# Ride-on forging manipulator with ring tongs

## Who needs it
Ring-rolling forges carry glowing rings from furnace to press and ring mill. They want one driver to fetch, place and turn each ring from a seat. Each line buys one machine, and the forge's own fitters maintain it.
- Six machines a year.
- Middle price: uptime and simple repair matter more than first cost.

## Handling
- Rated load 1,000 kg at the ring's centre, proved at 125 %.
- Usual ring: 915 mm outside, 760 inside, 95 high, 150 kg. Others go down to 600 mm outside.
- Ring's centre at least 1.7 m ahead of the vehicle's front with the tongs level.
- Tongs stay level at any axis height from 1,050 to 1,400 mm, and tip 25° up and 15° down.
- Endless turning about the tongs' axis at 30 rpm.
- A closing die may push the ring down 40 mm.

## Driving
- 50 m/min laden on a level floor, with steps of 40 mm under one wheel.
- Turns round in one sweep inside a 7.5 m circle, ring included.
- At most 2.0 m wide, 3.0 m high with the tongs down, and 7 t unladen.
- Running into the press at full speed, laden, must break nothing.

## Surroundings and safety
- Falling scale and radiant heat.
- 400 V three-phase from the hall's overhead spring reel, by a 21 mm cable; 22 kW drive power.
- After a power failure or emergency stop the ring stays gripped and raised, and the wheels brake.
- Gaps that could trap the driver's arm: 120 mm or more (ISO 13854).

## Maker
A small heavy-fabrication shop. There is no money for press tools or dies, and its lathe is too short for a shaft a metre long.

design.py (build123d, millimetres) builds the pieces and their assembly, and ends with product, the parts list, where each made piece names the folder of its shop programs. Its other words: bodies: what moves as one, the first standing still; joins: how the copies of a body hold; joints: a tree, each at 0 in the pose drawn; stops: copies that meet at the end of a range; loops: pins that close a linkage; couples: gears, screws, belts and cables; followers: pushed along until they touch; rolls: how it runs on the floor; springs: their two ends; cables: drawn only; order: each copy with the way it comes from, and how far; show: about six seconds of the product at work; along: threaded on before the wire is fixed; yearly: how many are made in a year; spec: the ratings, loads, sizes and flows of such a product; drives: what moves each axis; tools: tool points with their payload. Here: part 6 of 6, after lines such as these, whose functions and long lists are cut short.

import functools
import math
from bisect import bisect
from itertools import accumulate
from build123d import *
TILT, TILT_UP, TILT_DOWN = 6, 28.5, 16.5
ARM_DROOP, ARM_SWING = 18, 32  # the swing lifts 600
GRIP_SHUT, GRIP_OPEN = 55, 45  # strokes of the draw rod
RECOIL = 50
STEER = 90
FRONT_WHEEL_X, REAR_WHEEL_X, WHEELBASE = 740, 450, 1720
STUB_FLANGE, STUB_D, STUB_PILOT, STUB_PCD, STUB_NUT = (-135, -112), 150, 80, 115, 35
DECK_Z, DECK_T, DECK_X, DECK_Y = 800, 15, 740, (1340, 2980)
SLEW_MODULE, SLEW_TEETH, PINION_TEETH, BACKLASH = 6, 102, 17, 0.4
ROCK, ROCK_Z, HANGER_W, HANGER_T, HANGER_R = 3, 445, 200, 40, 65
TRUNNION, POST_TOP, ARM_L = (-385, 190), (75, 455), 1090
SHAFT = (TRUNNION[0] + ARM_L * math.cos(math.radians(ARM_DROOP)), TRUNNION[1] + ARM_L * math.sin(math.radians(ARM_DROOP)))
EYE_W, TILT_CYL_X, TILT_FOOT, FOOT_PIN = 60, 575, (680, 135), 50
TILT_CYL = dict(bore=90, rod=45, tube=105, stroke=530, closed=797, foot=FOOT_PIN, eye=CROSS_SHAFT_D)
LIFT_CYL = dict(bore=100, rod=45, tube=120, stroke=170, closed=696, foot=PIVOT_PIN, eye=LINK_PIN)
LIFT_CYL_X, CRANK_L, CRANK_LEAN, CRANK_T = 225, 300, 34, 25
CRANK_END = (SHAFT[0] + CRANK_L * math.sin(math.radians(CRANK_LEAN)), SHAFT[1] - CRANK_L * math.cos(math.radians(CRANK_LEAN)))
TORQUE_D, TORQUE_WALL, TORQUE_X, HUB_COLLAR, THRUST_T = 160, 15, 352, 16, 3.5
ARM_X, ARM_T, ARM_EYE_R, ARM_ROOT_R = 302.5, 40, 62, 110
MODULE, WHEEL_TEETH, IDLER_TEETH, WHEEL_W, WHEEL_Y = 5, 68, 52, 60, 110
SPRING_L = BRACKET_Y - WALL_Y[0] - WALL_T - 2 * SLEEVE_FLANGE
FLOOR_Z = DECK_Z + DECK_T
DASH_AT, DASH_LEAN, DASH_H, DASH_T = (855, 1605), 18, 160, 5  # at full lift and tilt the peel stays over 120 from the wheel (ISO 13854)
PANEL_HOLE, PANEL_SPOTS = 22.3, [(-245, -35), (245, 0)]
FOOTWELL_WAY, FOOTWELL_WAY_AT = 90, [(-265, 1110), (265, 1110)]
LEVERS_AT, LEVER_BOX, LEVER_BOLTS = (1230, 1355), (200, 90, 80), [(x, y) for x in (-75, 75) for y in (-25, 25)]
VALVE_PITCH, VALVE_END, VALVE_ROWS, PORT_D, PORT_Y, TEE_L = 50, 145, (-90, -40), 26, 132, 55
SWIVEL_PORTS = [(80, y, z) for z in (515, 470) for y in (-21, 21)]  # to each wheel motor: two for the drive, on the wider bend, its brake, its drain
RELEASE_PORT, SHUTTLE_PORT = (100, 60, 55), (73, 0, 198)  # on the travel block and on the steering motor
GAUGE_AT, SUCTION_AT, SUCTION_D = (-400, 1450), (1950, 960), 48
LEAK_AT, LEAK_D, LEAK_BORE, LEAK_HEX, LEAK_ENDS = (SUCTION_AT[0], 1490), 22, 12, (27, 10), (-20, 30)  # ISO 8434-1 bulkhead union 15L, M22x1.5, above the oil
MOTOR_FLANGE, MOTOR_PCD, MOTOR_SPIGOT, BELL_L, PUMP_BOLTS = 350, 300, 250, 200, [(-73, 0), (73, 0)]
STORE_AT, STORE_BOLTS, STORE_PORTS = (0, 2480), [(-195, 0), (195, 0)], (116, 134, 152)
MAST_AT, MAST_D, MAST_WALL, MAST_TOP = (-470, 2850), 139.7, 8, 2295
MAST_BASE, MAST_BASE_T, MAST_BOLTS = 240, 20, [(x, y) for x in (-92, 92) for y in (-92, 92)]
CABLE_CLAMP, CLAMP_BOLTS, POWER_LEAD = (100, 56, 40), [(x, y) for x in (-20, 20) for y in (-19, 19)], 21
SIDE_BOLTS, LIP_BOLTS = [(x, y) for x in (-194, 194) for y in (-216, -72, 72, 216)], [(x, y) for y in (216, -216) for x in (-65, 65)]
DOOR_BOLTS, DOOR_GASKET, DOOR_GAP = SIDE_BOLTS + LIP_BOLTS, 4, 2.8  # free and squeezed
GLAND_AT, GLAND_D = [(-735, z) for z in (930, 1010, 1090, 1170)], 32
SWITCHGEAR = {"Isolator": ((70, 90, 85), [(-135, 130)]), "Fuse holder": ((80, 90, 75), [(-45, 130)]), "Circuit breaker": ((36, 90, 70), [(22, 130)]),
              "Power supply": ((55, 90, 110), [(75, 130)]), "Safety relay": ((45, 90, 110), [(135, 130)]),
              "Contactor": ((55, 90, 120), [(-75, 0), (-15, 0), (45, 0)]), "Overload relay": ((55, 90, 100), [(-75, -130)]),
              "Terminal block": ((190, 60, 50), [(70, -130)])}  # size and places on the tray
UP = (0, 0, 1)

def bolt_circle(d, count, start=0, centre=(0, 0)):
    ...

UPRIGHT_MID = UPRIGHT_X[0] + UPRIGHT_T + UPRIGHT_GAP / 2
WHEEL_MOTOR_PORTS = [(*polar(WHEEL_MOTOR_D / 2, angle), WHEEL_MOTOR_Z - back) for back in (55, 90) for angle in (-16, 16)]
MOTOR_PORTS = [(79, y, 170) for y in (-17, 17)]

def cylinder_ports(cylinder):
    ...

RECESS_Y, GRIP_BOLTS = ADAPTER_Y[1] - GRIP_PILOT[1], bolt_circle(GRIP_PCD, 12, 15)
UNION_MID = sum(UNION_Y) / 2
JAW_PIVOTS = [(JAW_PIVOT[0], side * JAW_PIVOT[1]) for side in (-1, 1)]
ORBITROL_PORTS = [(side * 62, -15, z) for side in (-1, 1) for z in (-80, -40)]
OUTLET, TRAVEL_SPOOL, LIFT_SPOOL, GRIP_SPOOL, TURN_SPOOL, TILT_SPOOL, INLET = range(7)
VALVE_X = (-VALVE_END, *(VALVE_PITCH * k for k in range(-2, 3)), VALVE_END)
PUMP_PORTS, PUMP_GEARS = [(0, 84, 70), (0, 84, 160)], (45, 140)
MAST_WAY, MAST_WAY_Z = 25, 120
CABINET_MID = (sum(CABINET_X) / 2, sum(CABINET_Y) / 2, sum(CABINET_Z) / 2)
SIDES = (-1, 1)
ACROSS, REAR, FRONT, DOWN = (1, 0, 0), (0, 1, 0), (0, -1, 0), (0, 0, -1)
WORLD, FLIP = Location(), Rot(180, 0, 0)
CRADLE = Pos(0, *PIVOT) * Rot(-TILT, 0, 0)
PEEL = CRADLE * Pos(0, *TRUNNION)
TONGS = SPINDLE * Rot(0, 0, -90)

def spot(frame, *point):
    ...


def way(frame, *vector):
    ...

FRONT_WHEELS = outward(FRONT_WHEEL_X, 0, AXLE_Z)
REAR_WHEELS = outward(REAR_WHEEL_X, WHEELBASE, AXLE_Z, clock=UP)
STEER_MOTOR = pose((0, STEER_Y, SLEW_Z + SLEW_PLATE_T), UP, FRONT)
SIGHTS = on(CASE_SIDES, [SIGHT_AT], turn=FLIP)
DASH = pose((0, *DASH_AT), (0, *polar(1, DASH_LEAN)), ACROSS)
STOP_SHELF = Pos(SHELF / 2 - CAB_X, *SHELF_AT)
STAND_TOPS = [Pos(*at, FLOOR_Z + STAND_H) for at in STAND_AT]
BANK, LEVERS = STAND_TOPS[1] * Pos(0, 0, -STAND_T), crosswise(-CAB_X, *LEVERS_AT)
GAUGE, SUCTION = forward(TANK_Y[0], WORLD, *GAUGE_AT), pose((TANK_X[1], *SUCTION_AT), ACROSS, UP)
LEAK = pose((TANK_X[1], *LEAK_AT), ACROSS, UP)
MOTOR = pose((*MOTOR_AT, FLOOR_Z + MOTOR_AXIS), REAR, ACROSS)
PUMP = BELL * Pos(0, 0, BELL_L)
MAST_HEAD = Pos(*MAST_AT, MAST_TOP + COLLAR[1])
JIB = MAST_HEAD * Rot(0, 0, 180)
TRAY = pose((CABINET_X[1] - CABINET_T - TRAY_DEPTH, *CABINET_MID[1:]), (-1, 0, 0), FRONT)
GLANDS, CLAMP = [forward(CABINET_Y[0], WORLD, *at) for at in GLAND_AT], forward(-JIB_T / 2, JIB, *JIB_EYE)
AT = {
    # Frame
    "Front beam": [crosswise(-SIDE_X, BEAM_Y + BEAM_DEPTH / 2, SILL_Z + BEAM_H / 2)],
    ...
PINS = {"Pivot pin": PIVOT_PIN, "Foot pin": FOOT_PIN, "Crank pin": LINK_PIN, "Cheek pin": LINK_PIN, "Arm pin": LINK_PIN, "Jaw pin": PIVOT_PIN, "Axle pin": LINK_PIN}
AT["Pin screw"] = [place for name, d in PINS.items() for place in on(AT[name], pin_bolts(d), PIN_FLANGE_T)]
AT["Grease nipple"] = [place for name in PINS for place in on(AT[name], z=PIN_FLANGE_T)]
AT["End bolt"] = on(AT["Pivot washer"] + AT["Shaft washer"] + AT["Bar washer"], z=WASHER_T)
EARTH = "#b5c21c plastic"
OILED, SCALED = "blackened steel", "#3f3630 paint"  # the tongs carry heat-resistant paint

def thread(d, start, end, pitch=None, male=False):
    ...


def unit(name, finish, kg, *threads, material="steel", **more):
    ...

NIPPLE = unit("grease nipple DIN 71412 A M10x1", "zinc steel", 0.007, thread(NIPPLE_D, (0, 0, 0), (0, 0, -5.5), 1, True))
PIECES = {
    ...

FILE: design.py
    "Door nut": unit("weld nut DIN 929 M5", "steel", 0.002, thread(5, (0, 0, 0), (0, 0, 4))),
    "Earth stud": unit("earth stud M6, welded, with lug and nut", "zinc steel", 0.008),
    "Cable gland": unit("cable gland M32x1.5, long thread, with an insert for its cables", "grey plastic", 0.04, thread(GLAND_D, (0, 0, 0), (0, 0, -15), 1.5, True), material="PA6"),
    "Gland nut": unit("hex lock nut M32x1.5", "zinc steel", 0.015, thread(32, (0, 0, 0), (0, 0, 5), 1.5)),
    "Isolator": unit("main switch with door handle, 3 poles, 63 A, 400 V", "grey plastic", 0.4, material="PA6 V0"),
    "Fuse holder": unit("fuse holder, 3 poles, with 63 A fuses", "grey plastic", 0.5, material="PA6 V0"),
    "Power supply": unit("power supply 400 V to 24 V, 5 A", "grey plastic", 0.6, material="PA6 V0"),
    "Safety relay": unit("two-channel safety relay 24 V, with star-delta timer and phase monitor", "grey plastic", 0.35, material="PA6 V0"),
    "Contactor": unit("contactor 22 kW, 50 A, coil 24 V", "grey plastic", 0.9, material="PA6 V0"),
    "Circuit breaker": unit("circuit breaker, 3 poles, 2 A, 400 V", "grey plastic", 0.25, material="PA6 V0"),
    "Overload relay": unit("overload relay 20 to 28 A", "grey plastic", 0.4, material="PA6 V0"),
    "Terminal block": unit("terminal strip, 12 x 10 mm2 and 12 x 2.5 mm2, with earth bar", "grey plastic", 0.6, material="PA6 V0"),
    "Tray screw": {"bought": "ISO4762 M5x10"},
    "Pin screw": {"bought": "ISO4762 M10x30", "finish": OILED},
    "Grease nipple": NIPPLE,
    "End bolt": {"bought": "ISO4017 M16x35"},
}


def every(*names):
    return [f"{name}-{k + 1}" for name in names for k in range(len(AT[name]))]


def share(k, of, *names):
    """The kth of so many equal shares of these pieces' copies."""
    return [copy for name in names for n, copy in enumerate(every(name)) if n * of // len(AT[name]) == k]


def half(k, *names):
    return share(k, 2, *names)


def pinned(name):
    """A pair of pins with their screws and nipples: the near one's copies, and the far one's."""
    first = 2 * list(PINS).index(name)
    return [[f"{name}-{k + 1}", *share(first + k, 2 * len(PINS), "Pin screw", "Grease nipple")] for k in (0, 1)]


def joined(kind, name, *others):
    """Joins each copy of a piece to the copies of the others that are on its side."""
    pairs = []
    for other in others:
        few, many = sorted((every(name), every(other)), key=len)
        pairs += [[few[k * len(few) // len(many)], copy, kind] for k, copy in enumerate(many)]
    return pairs


NEAR_FAR = (("near", 0), ("far", 1))
BODIES = {
    "frame": ["Deck-1"],
    **{f"{side} front wheel": half(k, "Wheel hub", "Hub seal", "Inner hub cup", "Outer hub cup", "Hub cap", "Brake drum") + share(k, 4, "Wheel rim", "Tyre", "Wheel bolt") for side, k in NEAR_FAR},
    "turntable": every("Slewing gear ring", "Turntable", "Turntable screw", "Axle hanger", "Axle shim", "Swivel housing") + sum(pinned("Axle pin"), []),
    "rear axle": every("Leg gusset", "Wheel leg", "Axle bush", "Wheel motor case", "Wheel motor screw"),
    **{f"{side} rear wheel": half(k, "Wheel motor hub") + share(k + 2, 4, "Wheel rim", "Tyre", "Wheel bolt") for side, k in NEAR_FAR},
    "steering pinion": every("Steering motor shaft", "Steering pinion", "Pinion washer", "Pinion screw"),
    "steering wheel": every("Steering shaft", "Steering wheel", "Steering wheel nut"),
    "jib": every("Slip ring rotor", "Cable jib", "Jib bolt", "Cable clamp", "Clamp screw"),
    "pump drive": every("Motor rotor", "Coupling", "Pump shaft"),
    "cradle": every("Cradle plate", "Cradle cheek", "Cheek spacer", "Pivot boss", "Shaft boss", "Bar boss", "Pivot bush", "Cross shaft", "Shaft dowel", "Shaft washer", "Shaft shim")
              + share(1, 3, "End bolt") + sum(pinned("Cheek pin"), []),
    "lift arms": every("Torque tube", "Lift hub", "Shaft bush", "Hub nipple", "Inner crank", "Outer crank", "Lift arm", "Arm bush") + sum(pinned("Crank pin"), []),
    **{f"{side} {name.lower()}": half(k, name) for name in ("Tilt barrel", "Front sleeve", "Rear sleeve") for side, k in NEAR_FAR},
    **{f"{side} lift barrel": half(k, "Lift barrel", "Lift cushion") for side, k in NEAR_FAR},
    **{f"{side} {name.lower()} rod": half(k, f"{name} rod", f"{name} eye") for name in ("Tilt", "Lift") for side, k in NEAR_FAR},
    **{f"{side} top bar": half(k, "Top bar", "Bar bush") for side, k in NEAR_FAR},
    "peel": every("Front wall", "Rear wall", "Inner post", "Outer post", "Post boss", "Post strap", "Case side", "Top rim", "Rim rib", "Bottom rim", "Lid gasket", "Sump gasket", "Case lid", "Case sump",
                  "Lid screw", "Sump screw", "Case plug", "Case breather", "Bearing block", "Cap nipple", "Front bush", "Seal cover", "Front seal", "Front scraper", "Seal cover screw", "Rear housing",
                  "Inspection gasket", "Inspection cover", "Inspection screw", "Housing wiper", "Housing nipple", "Axle plug",
                  "Housing liner", "Housing flange", "Spring bracket", "Bracket screw", "Idler axle", "Idler cap", "Idler screw", "Pinion cap", "Pinion bush", "Pinion cap screw", "Rotation motor case", "Rotation motor screw",
                  "Bar pin", "Bar nipple", "Bar washer", "Arm shim", "Recoil spring") + share(2, 3, "End bolt") + sum(pinned("Arm pin"), []),
    "idler": every("Idler", "Idler bush"),
    "rotation pinion": every("Rotation pinion", "Rotation motor shaft"),
    "cartridge": every("Bearing cartridge", "Peel cup", "Rear seal", "Recoil yoke", "Yoke screw", "Recoil rod", "Rod washer", "Rod front screw", "Rod collar", "Rod rear screw",
                       "Rotary union", "Union stay", "Stay screw"),
    "tongs": every("Hollow shaft", "Shaft key", "Tong flange", "End plate", "Shaft end screw", "Hub end screw",
                   "Journal sleeve", "Front spacer", "Rear spacer", "Cone spacer", "Gear wheel", "Peel cone", "Bearing shim", "Cylinder adapter", "Adapter screw",
                   "Grip barrel", "Grip screw", "Tong neck", "Neck washer", "Neck bolt", "Rod guide", "Rod bush", "Tong fork", "Fork boss", "Nose plate", "Nose screw") + sum(pinned("Jaw pin"), []),
    "draw rod": every("Grip piston", "Draw rod", "Draw stud", "Rod coupling", "Crosshead") + every("Toggle bush")[::2],
    **{f"{side} toggle": half(k, "Toggle", "Toggle pin", "Toggle nipple") for side, k in NEAR_FAR},
    **{f"{side} jaw": half(k, "Jaw lever", "Jaw", "Jaw clamp", "Nut guard", "Jaw washer", "Jaw bolt", "Jaw nut", "Jaw bush") + [f"Toggle bush-{2 * k + 2}"] for side, k in NEAR_FAR},
    "ring": every("Hot ring"),
}

# Screws without a locking washer go in with thread locker, of a heat-proof grade on the tongs.
# The gear case is packed with semi-fluid grease; its caps and its motor go on with flange sealant. The crosshead's bush gets graphite paste, and the nipples on the tongs high-temperature grease.
# Welds are MAG fillets, bevelled where a plate is over 15 thick; beads and bevels are not drawn
JOINS = [
    *joined("weld", "Buffer pad", "Buffer"),
    *joined("weld", "Front beam", "Buffer pad", "Inner upright", "Outer upright", "Side plate"),
    *joined("weld", "Axle tube", "Inner upright", "Outer upright", "Side plate"),
    *joined("weld", "Upright web", "Inner upright", "Outer upright"),
    *joined("weld", "Upright foot", "Inner upright", "Outer upright"),
    *joined("weld", "Side plate", "Axle boss", "Bulkhead", "Sponson top"),
    *joined("weld", "Cylinder lug", "Bulkhead", "Sponson top", "Inner rail web"),
    *joined("weld", "Inner rail web", "Sponson top", "Rail top", "Rail bottom", "Rail end", "Deck", "Weight packer"),
    *joined("weld", "Outer rail web", "Rail top", "Rail bottom", "Rail end", "Ledge", "Ledge end"),
    *joined("weld", "Tail web", "Deck", "Tail plate", "Weight packer"),
    *[[web, "Cross member-2", "weld"] for web in every("Tail web")],
    *[[member, web, "weld"] for member in every("Cross member") for web in every("Inner rail web")],
    *joined("weld", "Cross member", "Slew plate", "Deck"),
    *joined("weld", "Deck", "Rail top", "Tail plate", "Console side", "Stand"),
    *joined("weld", "Slew plate", "Steering stop"),
    *joined("weld", "Ledge", "Ledge end"),
    *joined("weld", "Counterweight", "Weight packer"),
    *joined("weld", "Console side", "Firewall", "Dash"),
    ["Console side-1", "Button shelf-1", "weld"],
    *joined("weld", "Mudguard", "Guard ring", "Guard skirt"),
    *joined("weld", "Turntable", "Axle hanger"),
    *[[leg, gusset, "weld"] for leg in every("Wheel leg") for gusset in every("Leg gusset")],
    *joined("weld", "Cradle plate", "Pivot boss", "Shaft boss", "Bar boss", "Cheek spacer"),
    *joined("weld", "Cradle cheek", "Shaft boss", "Cheek spacer"),
    *joined("weld", "Torque tube", "Lift hub", "Inner crank", "Outer crank", "Lift arm"),
    *joined("weld", "Front wall", "Case side", "Top rim", "Bottom rim", "Inner post", "Bearing block"),
    *joined("weld", "Rim rib", "Case side", "Top rim"),
    *joined("weld", "Jaw clamp", "Nut guard"),
    *joined("weld", "Rear wall", "Case side", "Top rim", "Bottom rim", "Inner post", "Rear housing"),
    *joined("weld", "Rear housing", "Housing flange"),
    *joined("weld", "Inner post", "Post boss", "Post strap"),
    *joined("weld", "Outer post", "Post boss", "Post strap"),
    *joined("weld", "Tong neck", "Rod guide"),
    *joined("weld", "Tong fork", "Tong neck", "Fork boss"),
    *[[side, rail, "weld"] for side in every("Canopy side") for rail in every("Canopy rail")],
    *joined("weld", "Canopy side", "Canopy roof", "Front leg", "Rear leg"),
    *[[f"{name}-1", "Cab mesh-1", "weld"] for name in ("Canopy side", "Front leg", "Rear leg")],
    *joined("weld", "Cab mesh", "Mesh tongue"),
    *joined("weld", "Front leg", "Leg sleeve"),
    *joined("weld", "Rear leg", "Leg foot"),
    *joined("weld", "Tank floor", "Tank outer wall", "Tank inner wall", "Tank baffle", "Tank bearer", "Drain boss"),
    *joined("weld", "Tank outer wall", "Tank inner wall", "Tank lid", "Hatch frame", "Tank stud"),
    *joined("weld", "Tank inner wall", "Tank lid"),
    *joined("weld", "Hatch cover", "Hatch knob"),
    *joined("weld", "Mast tube", "Mast base", "Mast collar"),
    *joined("weld", "Cabinet shell", "Cabinet floor", "Cabinet top", "Cabinet lip", "Gear tray"),
    ["Cabinet lip-1", "Cabinet top-1", "weld"],
    ["Cabinet lip-2", "Cabinet floor-1", "weld"],
    *[["Cabinet shell-1" if at in SIDE_BOLTS else f"Cabinet lip-{1 + (at[1] < 0)}", nut, "weld"] for at, nut in zip(DOOR_BOLTS, every("Door nut"))],
    *[[plate, stud, "weld"] for plate, stud in zip(every("Deck", "Cabinet floor", "Cabinet door"), every("Earth stud"))],
    *joined("press", "Deck", "Footwell grommet"),
    *joined("press", "Mast tube", "Mast grommet"),
    *joined("press", "Wheel hub", "Inner hub cup", "Outer hub cup", "Hub seal", "Hub cap"),
    *joined("press", "Leg gusset", "Axle bush"),
    *joined("press", "Pivot boss", "Pivot bush"),
    *joined("press", "Shaft dowel", "Shaft boss", "Cross shaft"),
    *joined("press", "Lift hub", "Shaft bush"),
    *joined("press", "Lift arm", "Arm bush"),
    *joined("press", "Top bar", "Bar bush"),
    *joined("press", "Seal cover", "Front seal", "Front scraper"),
    *joined("press", "Bearing block", "Front bush"),
    *joined("press", "Rear housing", "Housing liner", "Housing wiper"),
    *joined("press", "Rear wall", "Axle plug"),
    *joined("press", "Idler", "Idler bush"),
    *joined("press", "Idler cap", "Idler axle"),
    *joined("press", "Pinion cap", "Pinion bush"),
    *joined("press", "Bearing cartridge", "Peel cup", "Rear seal"),
    *joined("press", "Hollow shaft", "Journal sleeve", "Tong flange"),  # both are shrunk on
    ["Hollow shaft-1", "Peel cone-1", "press"],
    *joined("press", "Rod guide", "Rod bush"),
    *joined("press", "Jaw lever", "Jaw bush"),
    *[[eye, bush, "press"] for eye, bush in zip(("Crosshead-1", "Jaw lever-1", "Crosshead-1", "Jaw lever-2"), every("Toggle bush"))],
    *[[toggle, pin, "press"] for k in (0, 1) for toggle in half(k, "Toggle") for pin in half(k, "Toggle pin")],
    *joined("press", "Coupling", "Motor rotor", "Pump shaft"),
]


def hinge(name, parent, child, at, axis, travel=None, **more):
    return {"name": name, "type": "hinge", "on": parent, "moves": child, "at": at, "axis": axis, **({"range": travel} if travel else {}), **more}


def slide(name, parent, child, at, axis, travel, **more):
    return {**hinge(name, parent, child, at, axis, travel, **more), "type": "slide"}


def origin(name, k=0):
    return tuple(AT[name][k].position)


def own_z(name, k=0):
    return way(AT[name][k], *UP)


NOSE_UP, AHEAD, JAW_AXIS = (-1, 0, 0), way(PEEL, *FRONT), way(TONGS, *UP)
TILT_OUT = math.dist(origin("Tilt barrel"), origin("Tilt rod"))
LIFT_OUT = math.dist(origin("Lift barrel"), origin("Lift rod"))
JOINTS = [
    *[hinge(f"{side} front wheel", "frame", f"{side} front wheel", origin("Tyre", k), ACROSS) for side, k in NEAR_FAR],
    hinge("steering", "frame", "turntable", origin("Slewing gear ring"), UP, [-STEER, STEER]),
    hinge("rear axle", "turntable", "rear axle", origin("Axle bush"), REAR, [-ROCK, ROCK], holds_by="load"),  # it follows the floor, so that both driven wheels bear
    *[hinge(f"{side} rear wheel", "rear axle", f"{side} rear wheel", origin("Tyre", k + 2), ACROSS) for side, k in NEAR_FAR],
    hinge("steering pinion", "frame", "steering pinion", origin("Steering motor shaft"), UP),
    hinge("steering wheel", "frame", "steering wheel", origin("Dash"), own_z("Dash"), holds_by="hand"),  # it turns the turntable by oil, 12 to 1; no couple is listed
    hinge("jib", "frame", "jib", origin("Slip ring rotor"), UP, holds_by="load"),  # the trailing cable swings it
    hinge("pump drive", "frame", "pump drive", origin("Motor rotor"), own_z("Motor rotor")),
    hinge("tilt", "frame", "cradle", spot(CRADLE, UPRIGHT_MID, 0, 0), NOSE_UP, [-TILT_DOWN - TILT, TILT_UP - TILT]),
    hinge("lift", "cradle", "lift arms", spot(CRADLE, TORQUE_X, *SHAFT), NOSE_UP, [0, ARM_SWING]),
    hinge("peel trunnion", "lift arms", "peel", spot(PEEL, ARM_X, 0, 0), NOSE_UP),
    *[joint for side, k in NEAR_FAR for joint in (
        hinge(f"{side} top bar", "cradle", f"{side} top bar", origin("Top bar", k), NOSE_UP),
        hinge(f"{side} tilt foot", "frame", f"{side} tilt barrel", origin("Tilt barrel", k), NOSE_UP),
        slide(f"{side} tilt stroke", f"{side} tilt barrel", f"{side} tilt rod", origin("Tilt rod", k), own_z("Tilt rod", k), [-TILT_OUT, TILT_CYL["stroke"] - TILT_OUT]),
        hinge(f"{side} lift foot", "frame", f"{side} lift barrel", origin("Lift barrel", k), NOSE_UP),
        slide(f"{side} lift stroke", f"{side} lift barrel", f"{side} lift rod", origin("Lift rod", k), own_z("Lift rod", k), [-LIFT_OUT, LIFT_CYL["stroke"] - LIFT_OUT]),
        slide(f"{side} front sleeve", "peel", f"{side} front sleeve", origin("Front sleeve", k), own_z("Front sleeve", k), [0, RECOIL]),
        slide(f"{side} rear sleeve", "peel", f"{side} rear sleeve", origin("Rear sleeve", k), own_z("Rear sleeve", k), [0, RECOIL]))],
    slide("recoil", "peel", "cartridge", origin("Rear housing"), AHEAD, [-RECOIL, RECOIL], holds_by="load"),  # the springs centre it
    hinge("rotation", "cartridge", "tongs", origin("Peel cup"), AHEAD),
    hinge("idler", "peel", "idler", origin("Idler"), AHEAD),
    hinge("rotation pinion", "peel", "rotation pinion", origin("Rotation pinion"), AHEAD),
    slide("grip", "tongs", "draw rod", origin("Rod bush"), AHEAD, [-GRIP_SHUT, GRIP_OPEN]),
    *[joint for side, k in NEAR_FAR for joint in (
        hinge(f"{side} toggle", "draw rod", f"{side} toggle", origin("Toggle pin", 2 * k), JAW_AXIS),
        hinge(f"{side} jaw", "tongs", f"{side} jaw", spot(TONGS, *JAW_PIVOTS[k], 0), JAW_AXIS))],
    slide("ring", "tongs", "ring", origin("Hot ring"), JAW_AXIS, [0, 200], loose=True),
]
LOOPS = [loop for side, k in NEAR_FAR for loop in (
    {"between": [f"{side} top bar", "peel"], "at": origin("Bar bush", 2 * k + 1), "axis": ACROSS},
    {"between": [f"{side} tilt rod", "cradle"], "at": spot(CRADLE, SIDES[k] * TILT_CYL_X, *SHAFT), "axis": ACROSS},
    {"between": [f"{side} lift rod", "lift arms"], "at": spot(CRADLE, SIDES[k] * LIFT_CYL_X, *CRANK_END), "axis": ACROSS},
    {"between": [f"{side} toggle", f"{side} jaw"], "at": origin("Toggle pin", 2 * k + 1), "axis": JAW_AXIS})]


def via(point, direction, body="frame", frame=WORLD):
    return [body, spot(frame, *point), way(frame, *Vector(direction).normalized())]

def line(d, *points, finish="black rubber"):
    return {"d": d, "finish": finish, "through": points}


NEARWARD = (-1, 0, 0)
HOSE, THIN_HOSE, BRAKE_HOSE, MAIN_HOSE, COIL_LEAD, LEAD, POWER_LINK = 18, 13, 9, 26, 5, 7, 13


def from_valve(spool, row, x, branch=None):
    """From a front port of the valve bank, down past the deck's edge, and under the footwell to x.
    On a port with a tee, branch is the nipple: 0 in line, or -1 or 1 beside it."""
    column = spool + (branch or 0)
    port = (VALVE_X[spool] + VALVE_PITCH * (branch or 0), -PORT_Y - TEE_L * (branch is not None), VALVE_ROWS[row])
    drop, y, z = 385 + 42 * column, 1300 - 50 * row, 770 - 30 * column
    points = [via(port, FRONT, frame=BANK), via((drop, y, 885), DOWN), via((drop, y, z + 90), DOWN)]
    if drop - x > 220:
        points += [via((drop - 90, y, z), NEARWARD), via((x + 90, y, z), NEARWARD), via((x, y - 90, z - 15), (0, -1, -0.4))]
    return points


def rear_port(column, row):
    return via((VALVE_X[column], PORT_Y, VALVE_ROWS[row]), REAR, frame=BANK)


def to_ram(name, k, row, cylinder):
    return via(cylinder_ports(cylinder)[row], FRONT, f"{NEAR_FAR[k][0]} {name.lower()}", AT[name][k])


def to_wheel_motor(k, port):
    x, y, _ = WHEEL_MOTOR_PORTS[port]
    return via(WHEEL_MOTOR_PORTS[port], (-x, -y, 0), "rear axle", REAR_WHEELS[k])


def up_footwell(k, dx, dy):
    """Through a hole in the footwell and up the driver's side of the firewall."""
    x, y = FOOTWELL_WAY_AT[k]
    return [via((x + dx, y + dy, DECK_Z - 10), UP), via((x + dx, y + dy, FLOOR_Z + 30), UP), via((x + dx, 1045 + dy, 1080), (0, -0.35, 1)),
            via((x + dx, 945 + dy / 2, 1305 + dy / 2), (0, -0.6, 1)), via((x + dx, 820 + dy / 4, 1490 + dy / 4), (0, -1, 0.8))]


def backwards(points):
    return [[body, point, tuple(-v for v in direction)] for body, point, direction in points[::-1]]


def terminal(name, end, x=0, z=25, k=0):
    """Out of the upper (1), lower (-1) or front (0) terminals of a device on the tray."""
    (_, h, depth), places = SWITCHGEAR[name]
    return via((places[k][0] + x, places[k][1] + end * h / 2, z if end else depth), (0, end, not end), frame=TRAY)


def wire(d, start, end, *bows):
    """From one terminal to another, through places and directions on the tray."""
    return line(d, start, *(via(*bow, frame=TRAY) for bow in bows), *backwards([end]))


def gland(k, dx=0, dy=0):
    """Out through a gland of the cabinet."""
    return [via((dx, dy, -20), UP, frame=GLANDS[k]), via((dx, dy, 40), UP, frame=GLANDS[k])]


def from_strip(n):
    """The nth of the eight thin cables that leave the terminal strip, four to a gland."""
    x, gland_y = 80 + 8 * n, GLAND_AT[3 - n // 4][1] - CABINET_MID[2]
    dx, dy = 5 * SIDES[n % 2], -5 * SIDES[n // 2 % 2]
    return [terminal("Terminal block", 1, x - 70), via((x + 8, gland_y - 38 + dy, 70 - dx), (0.4, 1, 0.8), frame=TRAY), *gland(3 - n // 4, dx, dy)]


def along_deck(n):
    return [*from_strip(n), via((-660 + 14 * (n % 2), 2260 + 14 * (n % 2), 1000 - 16 * (n // 2)), (1, -1, -1)), via((-310 + 10 * n, 2140 + 12 * n, 830), (0.5, -1, 0))]


def to_peel(spool, row, x):
    """From the valve bank, in a loop that is long enough for full lift and tilt, up to the peel's housing."""
    return [*from_valve(spool, row, x), via((x, 1080, 540), (0, -0.3, -1)), via((x, 560, 190), FRONT), via((x, 330, -340), UP, "peel", PEEL)]


def to_stud(k):
    return via((0, 0, 12), DOWN, frame=AT["Earth stud"][k])


ROWS = (0, 1)
STORE, TRAVEL, PEDAL = (AT[name][0] for name in ("Accumulators", "Travel block", "Pedal valve"))
# Hoses and cables are clipped to frame and peel; the clips are not drawn
HOSES = [
    # Tank, pumps, inlet plate; outlet plate, cooler, filter; the charging line to the accumulators, and the leak oil line from their block to the tank
    line(SUCTION_D, via((0, 0, 110), UP, frame=SUCTION), via((-79, 0, 165), ACROSS, frame=PUMP)),
    *[line(MAIN_HOSE, via(PUMP_PORTS[row], REAR, frame=PUMP), via((640 - 20 * row, 2030 - 100 * row, 1180), (1, -0.1, 0)), via((735 - 25 * row, 1960 - 110 * row, 1060 + 35 * row), (0, -1, -1)),
           *backwards([rear_port(INLET, row)])) for row in ROWS],
    line(MAIN_HOSE, rear_port(OUTLET, 1), via((380, 1850, 1130), (-0.2, 1, 1)), via((200, 2600, 1400), REAR), via((150, 0, 434), DOWN, frame=AT["Oil cooler"][0])),
    line(MAIN_HOSE, via((-150, 0, 434), UP, frame=AT["Oil cooler"][0]), via((-200, 2600, 1450), (-0.3, -1, 0.3)), via((-480, 2080, 1590), (-0.1, -1, 0)), via((74, 0, 32), NEARWARD, frame=AT["Return filter"][0])),
    line(HOSE, rear_port(OUTLET, 0), via((350, 1920, 900), (-0.4, 1, -0.1)), via((90, -64, 45), REAR, frame=STORE)),
    line(HOSE, via((-90, -64, 45), FRONT, frame=STORE), via((-100, 2080, 1180), (0, -0.6, 1)), via((0, 0, LEAK_ENDS[1]), DOWN, frame=LEAK)),
    # Travel: one spool feeds the travel block, and that, through the swivel, both wheel motors and their brakes; the steering's pilot; the drain
    *[line(HOSE, rear_port(TRAVEL_SPOOL, row), via((330, 1815, 986 + 40 * row), NEARWARD), via((130 - 80 * row, 1815, 986 + 40 * row), NEARWARD), via((40 - 80 * row, 95, 104), DOWN, frame=TRAVEL)) for row in ROWS],
    *[line(HOSE if port < 2 else BRAKE_HOSE, via((side * x, WHEELBASE - side * y, z), (side, 0, 0), "turntable"), to_wheel_motor(k, port))
      for k, side in enumerate(SIDES) for port, (x, y, z) in enumerate(SWIVEL_PORTS)],
    line(BRAKE_HOSE, via(SHUTTLE_PORT, ACROSS, frame=STEER_MOTOR), via((90, 1925, 925), (1, -0.3, 0)), via((185, 1845, 900), FRONT), via(RELEASE_PORT, NEARWARD, frame=TRAVEL)),
    line(BRAKE_HOSE, via((45, 120, 32), REAR, frame=TRAVEL), via((150, 2100, 825), REAR), via((STORE_PORTS[0], -64, 25), REAR, frame=STORE)),
    # Tilt and lift: one spool each, and a tee on each of its ports
    *[line(HOSE, *from_valve(TILT_SPOOL, row, x + SIDES[row] * 17, branch), via((x + SIDES[row] * 17, 1040, 420), (0, -0.5, -1)), to_ram("Tilt barrel", k, row, TILT_CYL))
      for k, branch, x in ((0, 0, -TILT_CYL_X), (1, 1, TILT_CYL_X)) for row in ROWS],
    *[line(HOSE, *from_valve(LIFT_SPOOL, row, x + SIDES[row] * 17, branch), via((x + SIDES[row] * 17, 950, 400), (0, -1, -0.6)), via((x + SIDES[row] * 17, 430, 300), FRONT), to_ram("Lift barrel", k, row, LIFT_CYL))
      for k, branch, x in ((0, -1, -LIFT_CYL_X), (1, 0, LIFT_CYL_X)) for row in ROWS],
    # Grip and rotation hang in loops under the peel
    *[line(HOSE, *to_peel(GRIP_SPOOL, row, side * 55), via((side * 55, 430, -225), REAR, "peel", PEEL), via((side * 110, 680, -260), REAR, "cartridge", PEEL),
           via((side * 125, UNION_MID, -70), UP, "cartridge", PEEL), via((side * 72, UNION_MID, 0), (-side, 0, 0), "cartridge", PEEL)) for row, side in enumerate(SIDES)],
    *[line(HOSE, *to_peel(TURN_SPOOL, row, side * 100), via((side * 162, 320, -20), UP, "peel", PEEL), via((side * 160, 320, 130), UP, "peel", PEEL),
           via((side * 85, 365, 270), (-side * 0.7, 0.5, 0.7), "peel", PEEL), via(MOTOR_PORTS[1 - row], NEARWARD, "peel", AT["Rotation motor case"][0])) for row, side in enumerate(SIDES)],
    # Steering: supply and return of the steering unit, its lines to the motor, and the gauge
    *[line(THIN_HOSE, *from_valve(OUTLET, row, 300), via((355, 1175 - 30 * row, 690 + 15 * row), (-1, -1, 0)), *up_footwell(1, 18, 22 - 30 * row),
           via((190, 40, -40 - 40 * row), (-1, -1, 0), frame=DASH), via(ORBITROL_PORTS[3 - row], NEARWARD, frame=DASH)) for row in ROWS],
    *[line(THIN_HOSE, via(ORBITROL_PORTS[1 - row], NEARWARD, frame=DASH), via((-190, 40, -40 - 40 * row), (-1, 1, 0), frame=DASH), *backwards(up_footwell(0, 18, 22 - 30 * row)),
           via((-310 - 10 * row, 1220 - 25 * row, 650), (-0.7, 1, -0.3)), via((-420 - 20 * row, 1400, 640), REAR), via((-400 - 20 * row, 1650, 720), (0.3, 1, 0.1)), via((-150, 1830 + 20 * row, 760 - 20 * row), (1, 0.5, 0.1)),
           via((SIDES[row] * 17, 1900, 790), (0, 1, 1)), via(MOTOR_PORTS[row], NEARWARD, frame=STEER_MOTOR)) for row in ROWS],
    line(BRAKE_HOSE, via((0, -42.5, -105), FRONT, frame=DASH), via((130, -80, -110), ACROSS, frame=DASH), via((*PANEL_SPOTS[1], DASH_T - 50), UP, frame=DASH)),
    # Service brakes: supply and return between the accumulators and the pedal valve, and a line from it to each front wheel
    *[line(BRAKE_HOSE, via((STORE_PORTS[1 + row], -64, 25), FRONT, frame=STORE), via((215 + 15 * row, 2000, 822), FRONT), via((240 + 15 * row, 1300, 822), FRONT),
           via((242 + 15 * row, 1150, 860), FRONT), via((242 + 15 * row, 1110, FLOOR_Z), DOWN), via((195, 1125 + 15 * row, 755 - 12 * row), (-1, 0.3, 0)),
           via((30, 20 * row, -38), NEARWARD, frame=PEDAL)) for row in ROWS],
    *[line(BRAKE_HOSE, via((side * 30, -20, -38), (side, 0, 0), frame=PEDAL), via((side * 220, 1080, 720), (side, -0.4, -0.4)), via((side * 420, 1020, 640), (side, -1, -1)),
           via((side * 465, 700, 440), FRONT), via((side * 460, 240, 420), FRONT), via((side * 500, 170, 410), (side, 0, 0)), via((side * 550, 130, 340), (0, -0.4, -1)),
           via((88, 0, STUB_FLANGE[1] - 14), UP, frame=FRONT_WHEELS[k])) for k, side in enumerate(SIDES)],
]
# Rails. 400 V, three phases and earth, 43 A: trailing cable, anchor clamp, slip rings, mast, terminal strip, isolator, 63 A fuses.
#   The cable hangs from the hall's spring reel, whose end switch and earth monitor cut the supply before it is taut
#   Its earth core ends on the strip's earth bar, from which frame, cabinet and door each have a lead.
#   Pump motor, 22 kW, 42 A, by 7 x 6 mm2: U1 V1 W1 from the main contactor and the overload relay; W2 U2 V2 from the delta contactor, or bridged by the star contactor.
#   Cooler fan, 0.7 A, and power supply: 2 A circuit breaker, fed from below, 4 x 1.5 mm2.
# 24 V, 5 A, from the power supply to the safety relay.
#   Its inputs: stop button (two channels), start button and seat switch, through the strip by 4 x 1 mm2 each, and the overload relay's contact.
#   Its outputs: the three contactor coils and, through the strip, the lever console that drives the spools, the brakes' vent valve and the accumulators' dump valve.
#   When it drops, the pump stops, the spools centre, the wheel motors' spring brakes close and the accumulators empty; the holding valves keep peel and grip.
MAIN, DELTA, STAR = range(3)
LEADS = [
    line(POWER_LEAD, *[via((x * CABLE_CLAMP[0] / 2, 0, CABLE_CLAMP[2] / 2), NEARWARD, "jib", CLAMP) for x in (1, -1)], via((55, -24, 250), NEARWARD, "jib", JIB)),
    line(POWER_LEAD, via((0, 0, 0), DOWN, frame=MAST_HEAD), via((MAST_AT[0], MAST_AT[1] + 20, 1100), DOWN), via((MAST_AT[0], MAST_AT[1] - 65, FLOOR_Z + MAST_BASE_T + MAST_WAY_Z), FRONT),
         via((MAST_AT[0], 2480, 935), FRONT), via((-600, 2330, 930), NEARWARD), *backwards(gland(0)), via((100, -155, 125), (-1, 0.3, 0), frame=TRAY), *backwards([terminal("Terminal block", 0, -45)])),
    wire(POWER_LINK, terminal("Terminal block", 0, -75), terminal("Isolator", -1), ((-70, -95, 125), (-1, 0.6, 0)), ((-135, -10, 70), (0, 1, -0.8))),
    wire(POWER_LINK, terminal("Isolator", 1), terminal("Fuse holder", 1), ((-90, 220, 25), ACROSS)),
    # Star-delta starter
    wire(POWER_LINK, terminal("Fuse holder", -1, -25), terminal("Contactor", 1, 5, k=MAIN)),
    wire(POWER_LINK, terminal("Fuse holder", -1, 20), terminal("Contactor", 1, -10, k=DELTA)),
    wire(POWER_LINK, terminal("Contactor", -1, k=MAIN), terminal("Overload relay", 1)),
    wire(POWER_LINK, terminal("Overload relay", -1), terminal("Terminal block", -1, -60), ((-32, -217, 25), ACROSS)),
    wire(POWER_LINK, terminal("Contactor", -1, 5, k=DELTA), terminal("Terminal block", 1, -80)),
    wire(POWER_LINK, terminal("Contactor", -1, -10, 60, DELTA), terminal("Contactor", -1, 10, 60, STAR), ((15, -85, 60), ACROSS)),
    wire(LEAD, terminal("Contactor", 1, -21, 70, STAR), terminal("Contactor", 1, 21, 70, STAR), ((45, 66, 70), ACROSS)),  # the star point
    line(POWER_LEAD, terminal("Terminal block", 0, -10), via((130, -100, 115), (1, 0.4, 0), frame=TRAY), *gland(1), via((-600, 2300, 1030), ACROSS), via((100, 2330, 1150), ACROSS),
         via((-75, -190, 195), ACROSS, frame=MOTOR)),
    # Fan and 24 V, behind the circuit breaker
    wire(LEAD, terminal("Fuse holder", -1, 33, 43), terminal("Circuit breaker", -1, 8, 43), ((9, 64, 43), ACROSS)),
    wire(LEAD, terminal("Circuit breaker", 1, 8, 43), terminal("Power supply", 1, 0, 43), ((52, 197, 43), ACROSS)),
    wire(LEAD, terminal("Circuit breaker", 1, -8), terminal("Terminal block", 1, 88), ((50, 210, 25), ACROSS), ((140, 210, 25), ACROSS), ((175, 170, 25), FRONT)),
    wire(LEAD, terminal("Power supply", -1, 10), terminal("Safety relay", -1, -8), ((106, 64, 25), ACROSS)),
    wire(LEAD, terminal("Safety relay", -1, 13), terminal("Terminal block", 1, 78)),
    *[wire(COIL_LEAD, terminal("Safety relay", 0, 10 * k - 15), terminal("Contactor", 0, k=k), ((25 + 35 * k, 70, 170 - 10 * k), (k / 2 - 1.5, -1, 0))) for k in (MAIN, DELTA, STAR)],
    wire(COIL_LEAD, terminal("Safety relay", 0, 15), terminal("Overload relay", 0, -15), ((50, -20, 200), (-1, -1, 0))),
    # Stop button, start button, lever console and on to the spools, seat switch, vent valve, dump valve, fan
    line(LEAD, *along_deck(0), via((-255, 1700, 825), FRONT), via((-265, 1300, 825), FRONT), via((-312, 1150, 1000), (0, -0.3, 1)), via((0, 0, DASH_T - 50), UP, frame=STOP_SHELF)),
    line(LEAD, *along_deck(1), via((-245, 1700, 825), FRONT), via((-245, 1260, 830), FRONT), *up_footwell(0, 0, 10)[2:],
         via((PANEL_SPOTS[0][0], PANEL_SPOTS[0][1] + 45, -100), FRONT, frame=DASH), via((*PANEL_SPOTS[0], DASH_T - 50), UP, frame=DASH)),
    line(LEAD, *along_deck(2), via((-235, 1700, 825), FRONT), via((-260, 1430, 850), (-0.4, -1, 0.3)), via((-305, 1290, 1000), UP), via((60, -LEVER_BOX[1] / 2, 15), REAR, frame=LEVERS)),
    line(LEAD, via((80, -LEVER_BOX[1] / 2, 15), FRONT, frame=LEVERS), via((-305, 1310, 1000), DOWN), via((-205, 1520, 850), REAR), via((-205, 1800, 850), REAR),
         via((-100, 1885, 905), ACROSS), via((300, 1860, 845), ACROSS), via((0, 110, -160), FRONT, frame=BANK)),
    line(LEAD, *along_deck(3), via((-222, 1750, 825), FRONT), via((-218, 150, -130), UP, frame=STAND_TOPS[0]), via((-218, 150, 60), UP, frame=STAND_TOPS[0])),
    line(LEAD, *along_deck(4), via((-40, 182, 45), FRONT, frame=TRAVEL)),
    line(LEAD, *from_strip(5), via((-640, 2385, 1100), ACROSS), via((-330, 2600, 980), (1, 1, -0.7)), via((-190, 2650, 880), (1, 0, -0.4)), via((-130, 100, 45), FRONT, frame=STORE)),
    line(LEAD, *from_strip(6), via((-630, 2360, 1085), ACROSS), via((-300, 2560, 1050), (1, 1, 0)), via((-55, -125, 210), ACROSS, frame=AT["Oil cooler"][0])),
    # Earth
    line(LEAD, *from_strip(7), via((-630, 2390, 1000), (1, 0, -1)), to_stud(0), finish=EARTH),
    line(LEAD, terminal("Terminal block", -1, 50), via((115, -200, 70), UP, frame=TRAY), via((30, -185, 160), NEARWARD, frame=TRAY), to_stud(1), finish=EARTH),
    line(LEAD, terminal("Terminal block", 0, 85), via((150, -130, 130), (-0.2, 0, 1), frame=TRAY), via((20, -140, 185), NEARWARD, frame=TRAY), to_stud(2), finish=EARTH),
]
CABLES = HOSES + LEADS


PLACE = {copy: place for name, places in AT.items() for copy, place in zip(every(name), places)}


def axial(copy):
    return way(PLACE[copy], *UP)


def behind(copy):
    return way(PLACE[copy], *DOWN)


def outside(copy):
    return math.copysign(1, PLACE[copy].position.X), 0, 0


def inside(copy):
    return -outside(copy)[0], 0, 0


def put(source, travel, *items):
    """One step for each item (a piece's name, or copies) and direction; source is a direction, or gives one for a copy."""
    steps = []
    for item in items:
        ways = {}
        for copy in every(item) if isinstance(item, str) else item:
            ways.setdefault(tuple(round(v, 6) + 0 for v in (source(copy) if callable(source) else source)), []).append(copy)
        steps += [{"put": copies, "from": direction, "travel": travel} for direction, copies in ways.items()]
    return steps


def screws(*items):
    return put(axial, 110, *items)


def ring_of_screws(name, travel, spots):
    """Screws or nuts that are brought in from the side, and then along their axes."""
    return [{"put": [copy], "path": [way(PLACE[copy], 0, 0, travel), way(PLACE[copy], *at, 0)]} for copy, at in zip(every(name), spots)]


def aside(name, first, steps, source, travel):
    """A group that is built on the bench, starting with first, and then brought in."""
    return [{"group": name, "steps": [{"put": first}, *steps]}, {"put": [f"@{name}"], "from": source, "travel": travel}]


def pins(name):
    near, far = pinned(name)
    return [*put(axial, 260 if name in ("Pivot pin", "Jaw pin") else 200 if name == "Foot pin" else 130, name), *screws(near[1:], far[1:])]


ASTERN, PEEL_DOWN = way(PEEL, *REAR), way(PEEL, *DOWN)
OUT = [(side, 0, 0) for side in SIDES]

# Each weldment is bored and painted between its last weld and its first bush or screw; the steps leave that out
FRAME_ORDER = [
    {"put": ["Front beam-1"]},
    *put(FRONT, 250, "Buffer pad", "Buffer"),
    *put(UP, 800, "Inner upright"),
    *put(outside, 300, "Upright web", "Upright foot", "Outer upright"),
    *put(REAR, 200, "Axle tube"),
    *put(outside, 300, "Side plate", "Axle boss", "Bulkhead", "Cylinder lug"),
    *put(UP, 300, "Sponson top"),
    *put(outside, 300, "Inner rail web", "Rail top", "Rail bottom", "Outer rail web", "Ledge", "Ledge end"),
    *put(REAR, 100, "Rail end"),
    *put(UP, 300, "Cross member", "Deck"),
    *put(DOWN, 700, "Slew plate", "Steering stop", "Tail web", "Weight packer", "Counterweight"),
    *put(REAR, 100, "Tail plate"),
    *put(UP, 1000, "Console side", "Stand", "Firewall"),
    *put(axial, 300, "Dash", "Button shelf", ["Earth stud-1"]),
]
WHEEL_ORDER = [
    *put(axial, 300, "Stub axle", "Brake backplate"),
    *screws("Axle screw"),
    *[step for side, k in NEAR_FAR for step in aside(f"{side} hub", half(k, "Wheel hub"), [
        *put(OUT[1 - k], 100, half(k, "Inner hub cup", "Inner hub cone"), half(k, "Hub seal")),
        *put(OUT[k], 100, half(k, "Outer hub cup", "Outer hub cone"))], OUT[k], 300)],
    *put(axial, 200, "Axle nut", "Hub cap", "Brake drum"),
    *put(DOWN, 700, every("Slewing inner ring", "Slewing gear ring")),
    *screws("Slewing screw"),
    *aside("turntable", every("Turntable"), put(DOWN, 250, "Axle hanger"), DOWN, 700),
    *screws("Turntable screw"),
    *aside("rear axle", half(0, "Wheel leg"), [*put(ACROSS, 100, "Leg gusset", half(1, "Wheel leg")), *put(axial, 60, "Axle bush")], DOWN, 700),
    *put(DOWN, 200, "Axle shim"),
    *pins("Axle pin"),
    *put(UP, 400, every("Steering motor case", "Steering motor shaft")),
    *put(DOWN, 700, "Steering pinion", "Pinion washer"),
    *screws("Steering motor screw", "Pinion screw"),
    *put(outside, 900, every("Wheel motor case", "Wheel motor hub")),
    *screws("Wheel motor screw"),
    *put(outside, 600, half(0, "Wheel rim", "Tyre"), half(1, "Wheel rim", "Tyre")),
    *screws("Wheel bolt"),
    *[step for side, k in NEAR_FAR for step in aside(f"{side} guard", half(k, "Mudguard"), [
        *put(OUT[1 - k], 50, half(k, "Guard ring")), *put(OUT[k], 50, half(k, "Guard skirt"))], OUT[k], 450)],
    *screws("Guard bolt"),
]
LIFT_ORDER = [
    *put(UP, 900, *[half(k, "Tilt barrel", "Tilt rod", "Tilt eye") for k in (0, 1)]),
    *put(DOWN, 200, "Foot spacer"),
    *pins("Foot pin"),
    *[step for side, k in NEAR_FAR for step in aside(f"{side} cradle side", half(k, "Cradle plate"), [
        *put(OUT[1 - k], 120, half(k, "Pivot boss", "Bar boss")),
        *put(OUT[k], 250, *[half(k, name) for name in ("Shaft boss", "Cheek spacer", "Cradle cheek", "Pivot bush")])], UP, 1200)],
    *aside("lift frame", every("Torque tube"), [
        *put(outside, 250, "Inner crank", "Outer crank", "Lift arm", "Lift hub", "Shaft bush", "Arm bush"), *screws("Hub nipple")], way(CRADLE, 0, -1, 0.3), 1500),
    *put(FRONT, 1300, *[half(k, "Lift barrel", "Lift rod", "Lift eye") for k in (0, 1)]),
    *put(FRONT, 400, "Pivot spacer", "Pivot shim"),
    *pins("Pivot pin"),
    *put(axial, 100, "Pivot washer"),
    *pins("Crank pin"),
    *screws("Lift cushion"),
    *put(REAR, 400, "Shaft shim"),
    *put(ACROSS, 1500, "Cross shaft"),
    *put(axial, 200, "Shaft dowel", "Shaft washer"),  # the shaft is drilled for the dowels only now, so the cradle takes the width of its forks
    *screws(share(0, 3, "End bolt"), share(1, 3, "End bolt")),
]
TONG_ORDER = [
    *aside("linkage", every("Crosshead"), [
        *put(ASTERN, 1200, "Draw stud", "Draw rod", "Rod coupling"),
        *put(AHEAD, 300, "Jaw lever"),
        *put(JAW_AXIS, 150, "Jaw bush", "Toggle bush", "Toggle pin", every("Toggle")[1::2], "Toggle nipple"),
        *put(way(TONGS, *DOWN), 150, every("Toggle")[::2])], AHEAD, 1800),
    *pins("Jaw pin"),
    *put(AHEAD, 400, "Nose plate"),
    *put(JAW_AXIS, 300, "Jaw", "Jaw clamp", "Nut guard"),
    *put(axial, 200, "Nose screw", "Jaw washer", "Jaw bolt", "Jaw nut"),
    *put(ASTERN, 200, every("Grip barrel", "Grip piston", "Rotary union")),
    *ring_of_screws("Grip screw", 120, GRIP_BOLTS),
    *put(PEEL_DOWN, 200, "Union stay"),
    *screws("Stay screw"),
]
PEEL_ORDER = [
    *aside("peel", every("Front wall"), [
        *put(ASTERN, 300, "Case side", "Rear wall", "Rear housing", "Housing flange"),
        *put(axial, 100, "Top rim", "Bottom rim"),
        *put(lambda copy: way(PLACE[copy], *ACROSS), 150, "Rim rib"),
        *put(outside, 150, "Inner post", "Post boss", "Outer post"),
        *put(way(PEEL, 0, -POST_TOP[1], POST_TOP[0]), 200, "Post strap"),
        *put(AHEAD, 250, "Bearing block", "Front bush"),
        *put(ASTERN, 500, "Housing liner", "Housing wiper"),
        *aside("seal cover", every("Seal cover"), put(AHEAD, 50, "Front seal", "Front scraper"), AHEAD, 100),
        *screws("Seal cover screw"),
        *aside("idler", every("Idler"), put(axial, 100, "Idler bush"), PEEL_DOWN, 650),
        *aside("idler axle", every("Idler cap"), put(ASTERN, 60, "Idler axle"), AHEAD, 500),
        *put(PEEL_DOWN, 400, "Gear wheel"),  # a cradle on the sump's rim holds it in line, keyway up, until the shaft is through
        *put(ASTERN, 300, "Axle plug", every("Rotation motor case", "Rotation motor shaft")),
        *put(AHEAD, 500, "Rotation pinion"),
        *aside("pinion cap", every("Pinion cap"), put(ASTERN, 80, "Pinion bush"), AHEAD, 300),
        *screws("Idler screw", "Pinion cap screw", "Rotation motor screw", "Cap nipple", "Housing nipple"),
        *aside("shaft", every("Hollow shaft"), [
            *put(AHEAD, 520, "Journal sleeve", "Tong flange", "End plate"),
            *screws("Shaft end screw", "Hub end screw"),
            *put(ASTERN, 600, "Front spacer"),
            *put(axial, 200, "Shaft key"),
            *aside("tong head", every("Tong neck"), [*put(AHEAD, 300, "Rod guide", "Tong fork"), *put(axial, 100, "Fork boss"), *put(AHEAD, 600, "Rod bush")], AHEAD, 350),
            *screws("Neck washer", "Neck bolt")], AHEAD, 800),
        *put(ASTERN, 500, "Rear spacer", half(0, "Peel cone"), "Cone spacer", "Front sleeve", "Recoil spring", "Rear sleeve", "Spring bracket"),
        *screws("Bracket screw"),
        *aside("cartridge", every("Bearing cartridge"), put(axial, 100, "Peel cup"), ASTERN, 300),
        *put(ASTERN, 100, half(1, "Peel cone"), "Rear seal"),
        *put(ASTERN, 550, "Recoil rod", "Rod collar", "Recoil yoke"),
        *put(AHEAD, 350, "Rod washer"),
        *screws("Yoke screw", "Rod rear screw", "Rod front screw"),
        *put(ASTERN, 200, "Bearing shim", "Cylinder adapter"),
        *screws("Adapter screw"),
        *put(axial, 150, "Lid gasket", "Case lid", "Sump gasket", "Case sump"),
        *screws("Lid screw", "Sump screw", "Case plug", "Case breather"),
        *[{"put": half(k, name), "path": [way(SIGHTS[k], 0, 0, 45), way(PEEL, 0, 0, 400)]} for name in ("Inspection gasket", "Inspection cover", "Inspection screw") for k in (0, 1)],
        *TONG_ORDER], AHEAD, 1400),
    *put(way(PEEL, 0, 1, 1), 700, "Arm shim"),
    *pins("Arm pin"),
    *[step for side, k in NEAR_FAR for step in aside(f"{side} top bar", half(k, "Top bar"), put(OUT[k], 60, half(k, "Bar bush")), way(PEEL, 0, -1, 1), 1200)],
    *pins("Cheek pin"),
    *put(axial, 150, "Bar pin", "Bar nipple"),
    *put(AHEAD, 300, "Bar washer"),
    *put(axial, 45, share(2, 3, "End bolt")),
]
DECK_BOLTS = every("Deck bolt")
DECK_ORDER = [
    *put(UP, 100, "Footwell grommet"),
    *put(UP, 1000, "Pedal valve"),
    *put(UP, 1000, every("Swivel spindle", "Swivel housing"), DECK_BOLTS[4:10], "Travel block", "Travel block screw", "Seat"),
    {"put": half(0, "Stand screw"), "path": [(0, 0, -60), (0, 1800, 0)]},
    *aside("valve bank", every("Valve bank"), put(FRONT, 50, "Port tee"), REAR, 1800),
    *screws(half(1, "Stand screw"), "Lever console", "Console screw"),
    *put(behind, 300, every("Steering unit", "Steering shaft")),
    *screws("Steering unit screw", "Stop button", "Start button", "Pressure gauge", "Panel nut", "Steering wheel", "Steering wheel nut"),
    *aside("canopy", every("Canopy side"), [*put(UP, 100, "Canopy rail", "Canopy roof"), *put(DOWN, 100, "Front leg", "Rear leg", "Leg foot"), *put(outside, 60, "Leg sleeve", "Cab mesh"), *put(inside, 60, "Mesh tongue")], UP, 1600),
    *put(axial, 70, "Leg bolt", "Leg nut"),
    *[{"put": DECK_BOLTS[2 * k:2 * k + 2], "path": [(0, 0, 40), (SIDES[k] * 200, 0, 1600)]} for k in (0, 1)],
    *aside("tank", every("Tank floor"), [
        *put(DOWN, 100, "Tank bearer", "Drain boss"),
        *put(UP, 750, "Tank baffle", "Tank outer wall", "Hatch frame", "Tank inner wall", "Tank lid"),
        *put(axial, 300, "Tank stud", "Level gauge", "Suction valve", "Leak oil union"),
        {"put": ["Gauge nut-1"], "path": [(0, 150, 0), (0, 0, -100), (-700, 0, 0)]},
        {"put": ["Suction nut-1"], "path": [(-60, 0, 0), (0, 0, 100), (-700, 0, 0)]},
        {"put": ["Leak oil nut-1"], "path": [(-60, 0, 0), (0, 0, -100), (-700, 0, 0)]},
        *put(axial, 300, "Return filter", "Filler cap", "Filter screw", "Filler screw", "Hatch gasket"),
        *aside("hatch", every("Hatch cover"), put(axial, 50, "Hatch knob"), OUT[0], 100),
        *screws("Hatch bolt", "Drain plug")], OUT[0], 700),
    *screws("Tank washer", "Tank bolt"),
    *aside("power unit", every("Pump motor", "Motor rotor"), [
        *put(FRONT, 200, "Coupling", "Bell housing", every("Pump", "Pump shaft")), *screws("Bell screw", "Pump screw"),
        *ring_of_screws("Bell nut", 22, bolt_circle(MOTOR_PCD, 4, 45))], UP, 1000),
    *[{"put": half(k, "Motor bolt"), "path": [(0, 0, 40), (SIDES[k] * 100, 0, 0), (0, 0, 600)]} for k in (0, 1)],
    *put(UP, 1000, "Oil cooler", "Accumulators"),
    *screws(DECK_BOLTS[10:]),
    *aside("mast", every("Mast base"), [
        *put(UP, 300, "Mast tube", "Mast collar", every("Slip ring stator", "Slip ring rotor")),
        *screws("Slip ring screw", "Mast grommet"),
        *put(REAR, 300, "Cable jib"),
        *screws("Jib bolt", "Cable clamp", "Clamp screw")], UP, 1000),
    *screws("Mast bolt", "Rubber mount"),
    *aside("cabinet", every("Cabinet floor"), put(UP, 500, ["Earth stud-2"], "Cabinet shell", "Cabinet lip", "Door nut", "Gear tray", "Cabinet top"), UP, 1000),
    *screws("Mount screw", "Cable gland", "Gland nut"),
    *put(axial, 300, *SWITCHGEAR, "Tray screw", "Door gasket"),
    *aside("door", every("Cabinet door"), put(axial, 70, ["Earth stud-3"], "Door handle", "Handle nut"), OUT[0], 300),
    *screws("Door screw"),
    *put(JAW_AXIS, 300, "Hot ring"),
]
ORDER = FRAME_ORDER + WHEEL_ORDER + LIFT_ORDER + PEEL_ORDER + DECK_ORDER

product = {
    "name": "Mobile forging manipulator with ring tongs",
    "yearly": 6,
    "pieces": PIECES,
    "bodies": BODIES,
    "joins": JOINS,
    "joints": JOINTS,
    "loops": LOOPS,
    "couples": [
        {"follows": "steering pinion", "drive": "steering", "ratio": -SLEW_TEETH / PINION_TEETH, "between": ["Steering pinion-1", "Slewing gear ring-1"]},
        {"follows": "idler", "drive": "rotation", "ratio": -WHEEL_TEETH / IDLER_TEETH, "between": ["Idler-1", "Gear wheel-1"]},
        {"follows": "rotation pinion", "drive": "idler", "ratio": -IDLER_TEETH / PINION_TEETH, "between": ["Rotation pinion-1", "Idler-1"]},
    ],
    "followers": [follower for side, k in NEAR_FAR for follower in (
        {"joint": f"{side} front sleeve", "between": [f"Front sleeve-{k + 1}", f"Rod washer-{k + 1}"], "toward": -1},
        {"joint": f"{side} rear sleeve", "between": [f"Rear sleeve-{k + 1}", f"Rod collar-{k + 1}"], "toward": -1})],
    "springs": [{"copy": f"Recoil spring-{k + 1}", "from": [f"{side} front sleeve", origin("Recoil spring", k)],
                 "to": [f"{side} rear sleeve", spot(AT["Recoil spring"][k], 0, 0, SPRING_L)]} for side, k in NEAR_FAR],
    "stops": [
        # Washer or collar pushes one sleeve of a spring, and the recoil ends where that meets the other sleeve
        {"joint": "recoil", "at": -RECOIL, "between": ["Rod washer-1", "Front sleeve-1"]},
        {"joint": "recoil", "at": RECOIL, "between": ["Rod collar-1", "Rear sleeve-1"]},
        *[{"joint": "steering", "at": side * STEER, "between": ["Turntable-1", f"Steering stop-{k + 1}"]} for k, side in enumerate(SIDES)],
        *[{"joint": "rear axle", "at": -side * ROCK, "between": [f"Wheel leg-{k + 1}", "Turntable-1"]} for k, side in enumerate(SIDES)],
    ],
    "rolls": {"along": FRONT, "wheels": [[f"{side} {axle} wheel", f"Tyre-{k + first}"] for axle, first in (("front", 1), ("rear", 3)) for side, k in NEAR_FAR]},
    # Rated at 100 bar, peak at the relief valve's 120 bar; tilt and lift at their shortest lever, with the cylinders pulling.
    # Tilt and lift each have two cylinders, of which one is named
    # Only the wheel motors have a brake; elsewhere holding valves or closed ports hold the joint
    "drives": [
        *[{"joint": f"{side} rear wheel", "by": half(k, "Wheel motor case", "Wheel motor hub"), "rated": 560, "peak": 670, "speed": 215, "brake": True} for side, k in NEAR_FAR],
        {"joint": "steering", "by": every("Steering motor case", "Steering motor shaft"), "rated": 2400, "peak": 2900, "speed": 15, "brake": True},
        {"joint": "tilt", "by": half(0, "Tilt barrel", "Tilt rod"), "rated": 52000, "peak": 63000, "speed": 8, "brake": True},
        {"joint": "lift", "by": half(0, "Lift barrel", "Lift rod"), "rated": 35000, "peak": 43000, "speed": 8, "brake": True},
        {"joint": "rotation", "by": every("Rotation motor case", "Rotation motor shaft"), "rated": 1700, "peak": 2050, "speed": 210, "brake": True},
        {"joint": "grip", "by": every("Grip barrel", "Grip piston"), "rated": 226000, "peak": 271000, "speed": 33, "brake": True},
    ],
    # Each jaw presses with 28.6 kN, 34 at the relief valve: at a friction of 0.35 they hold 20 kN, twice the payload's weight.
    "tools": [{"on": "Tong fork-1", "at": origin("Hot ring"), "payload_kg": 1000}],
    "cables": CABLES,
    "order": ORDER,
    "show": [
        {"move": {"roll": 600, "lift": 24, "pump drive": 720}, "seconds": 1.5},
        {"move": {"rotation": 219, "steering": 45, "steering wheel": 530}, "seconds": 1.5},
        {"move": {"tilt": 10, "steering": 0, "steering wheel": 0}, "seconds": 1},
        {"move": {"tilt": -TILT, "lift": 0}, "seconds": 1.5},
        {"move": {"grip": 30}, "seconds": 0.7},
        {"move": {"grip": 0}, "seconds": 0.7},
    ],
    "spec": {"grams": 6100000, "volts": 400, "watts": 22000,
             "flows": [{"of": "oil", "bar": 0.1, "in": spot(AT["Return filter"][0], 0, 0, -280), "out": spot(SUCTION, 0, 0, 100), "bore": 35}]},
}
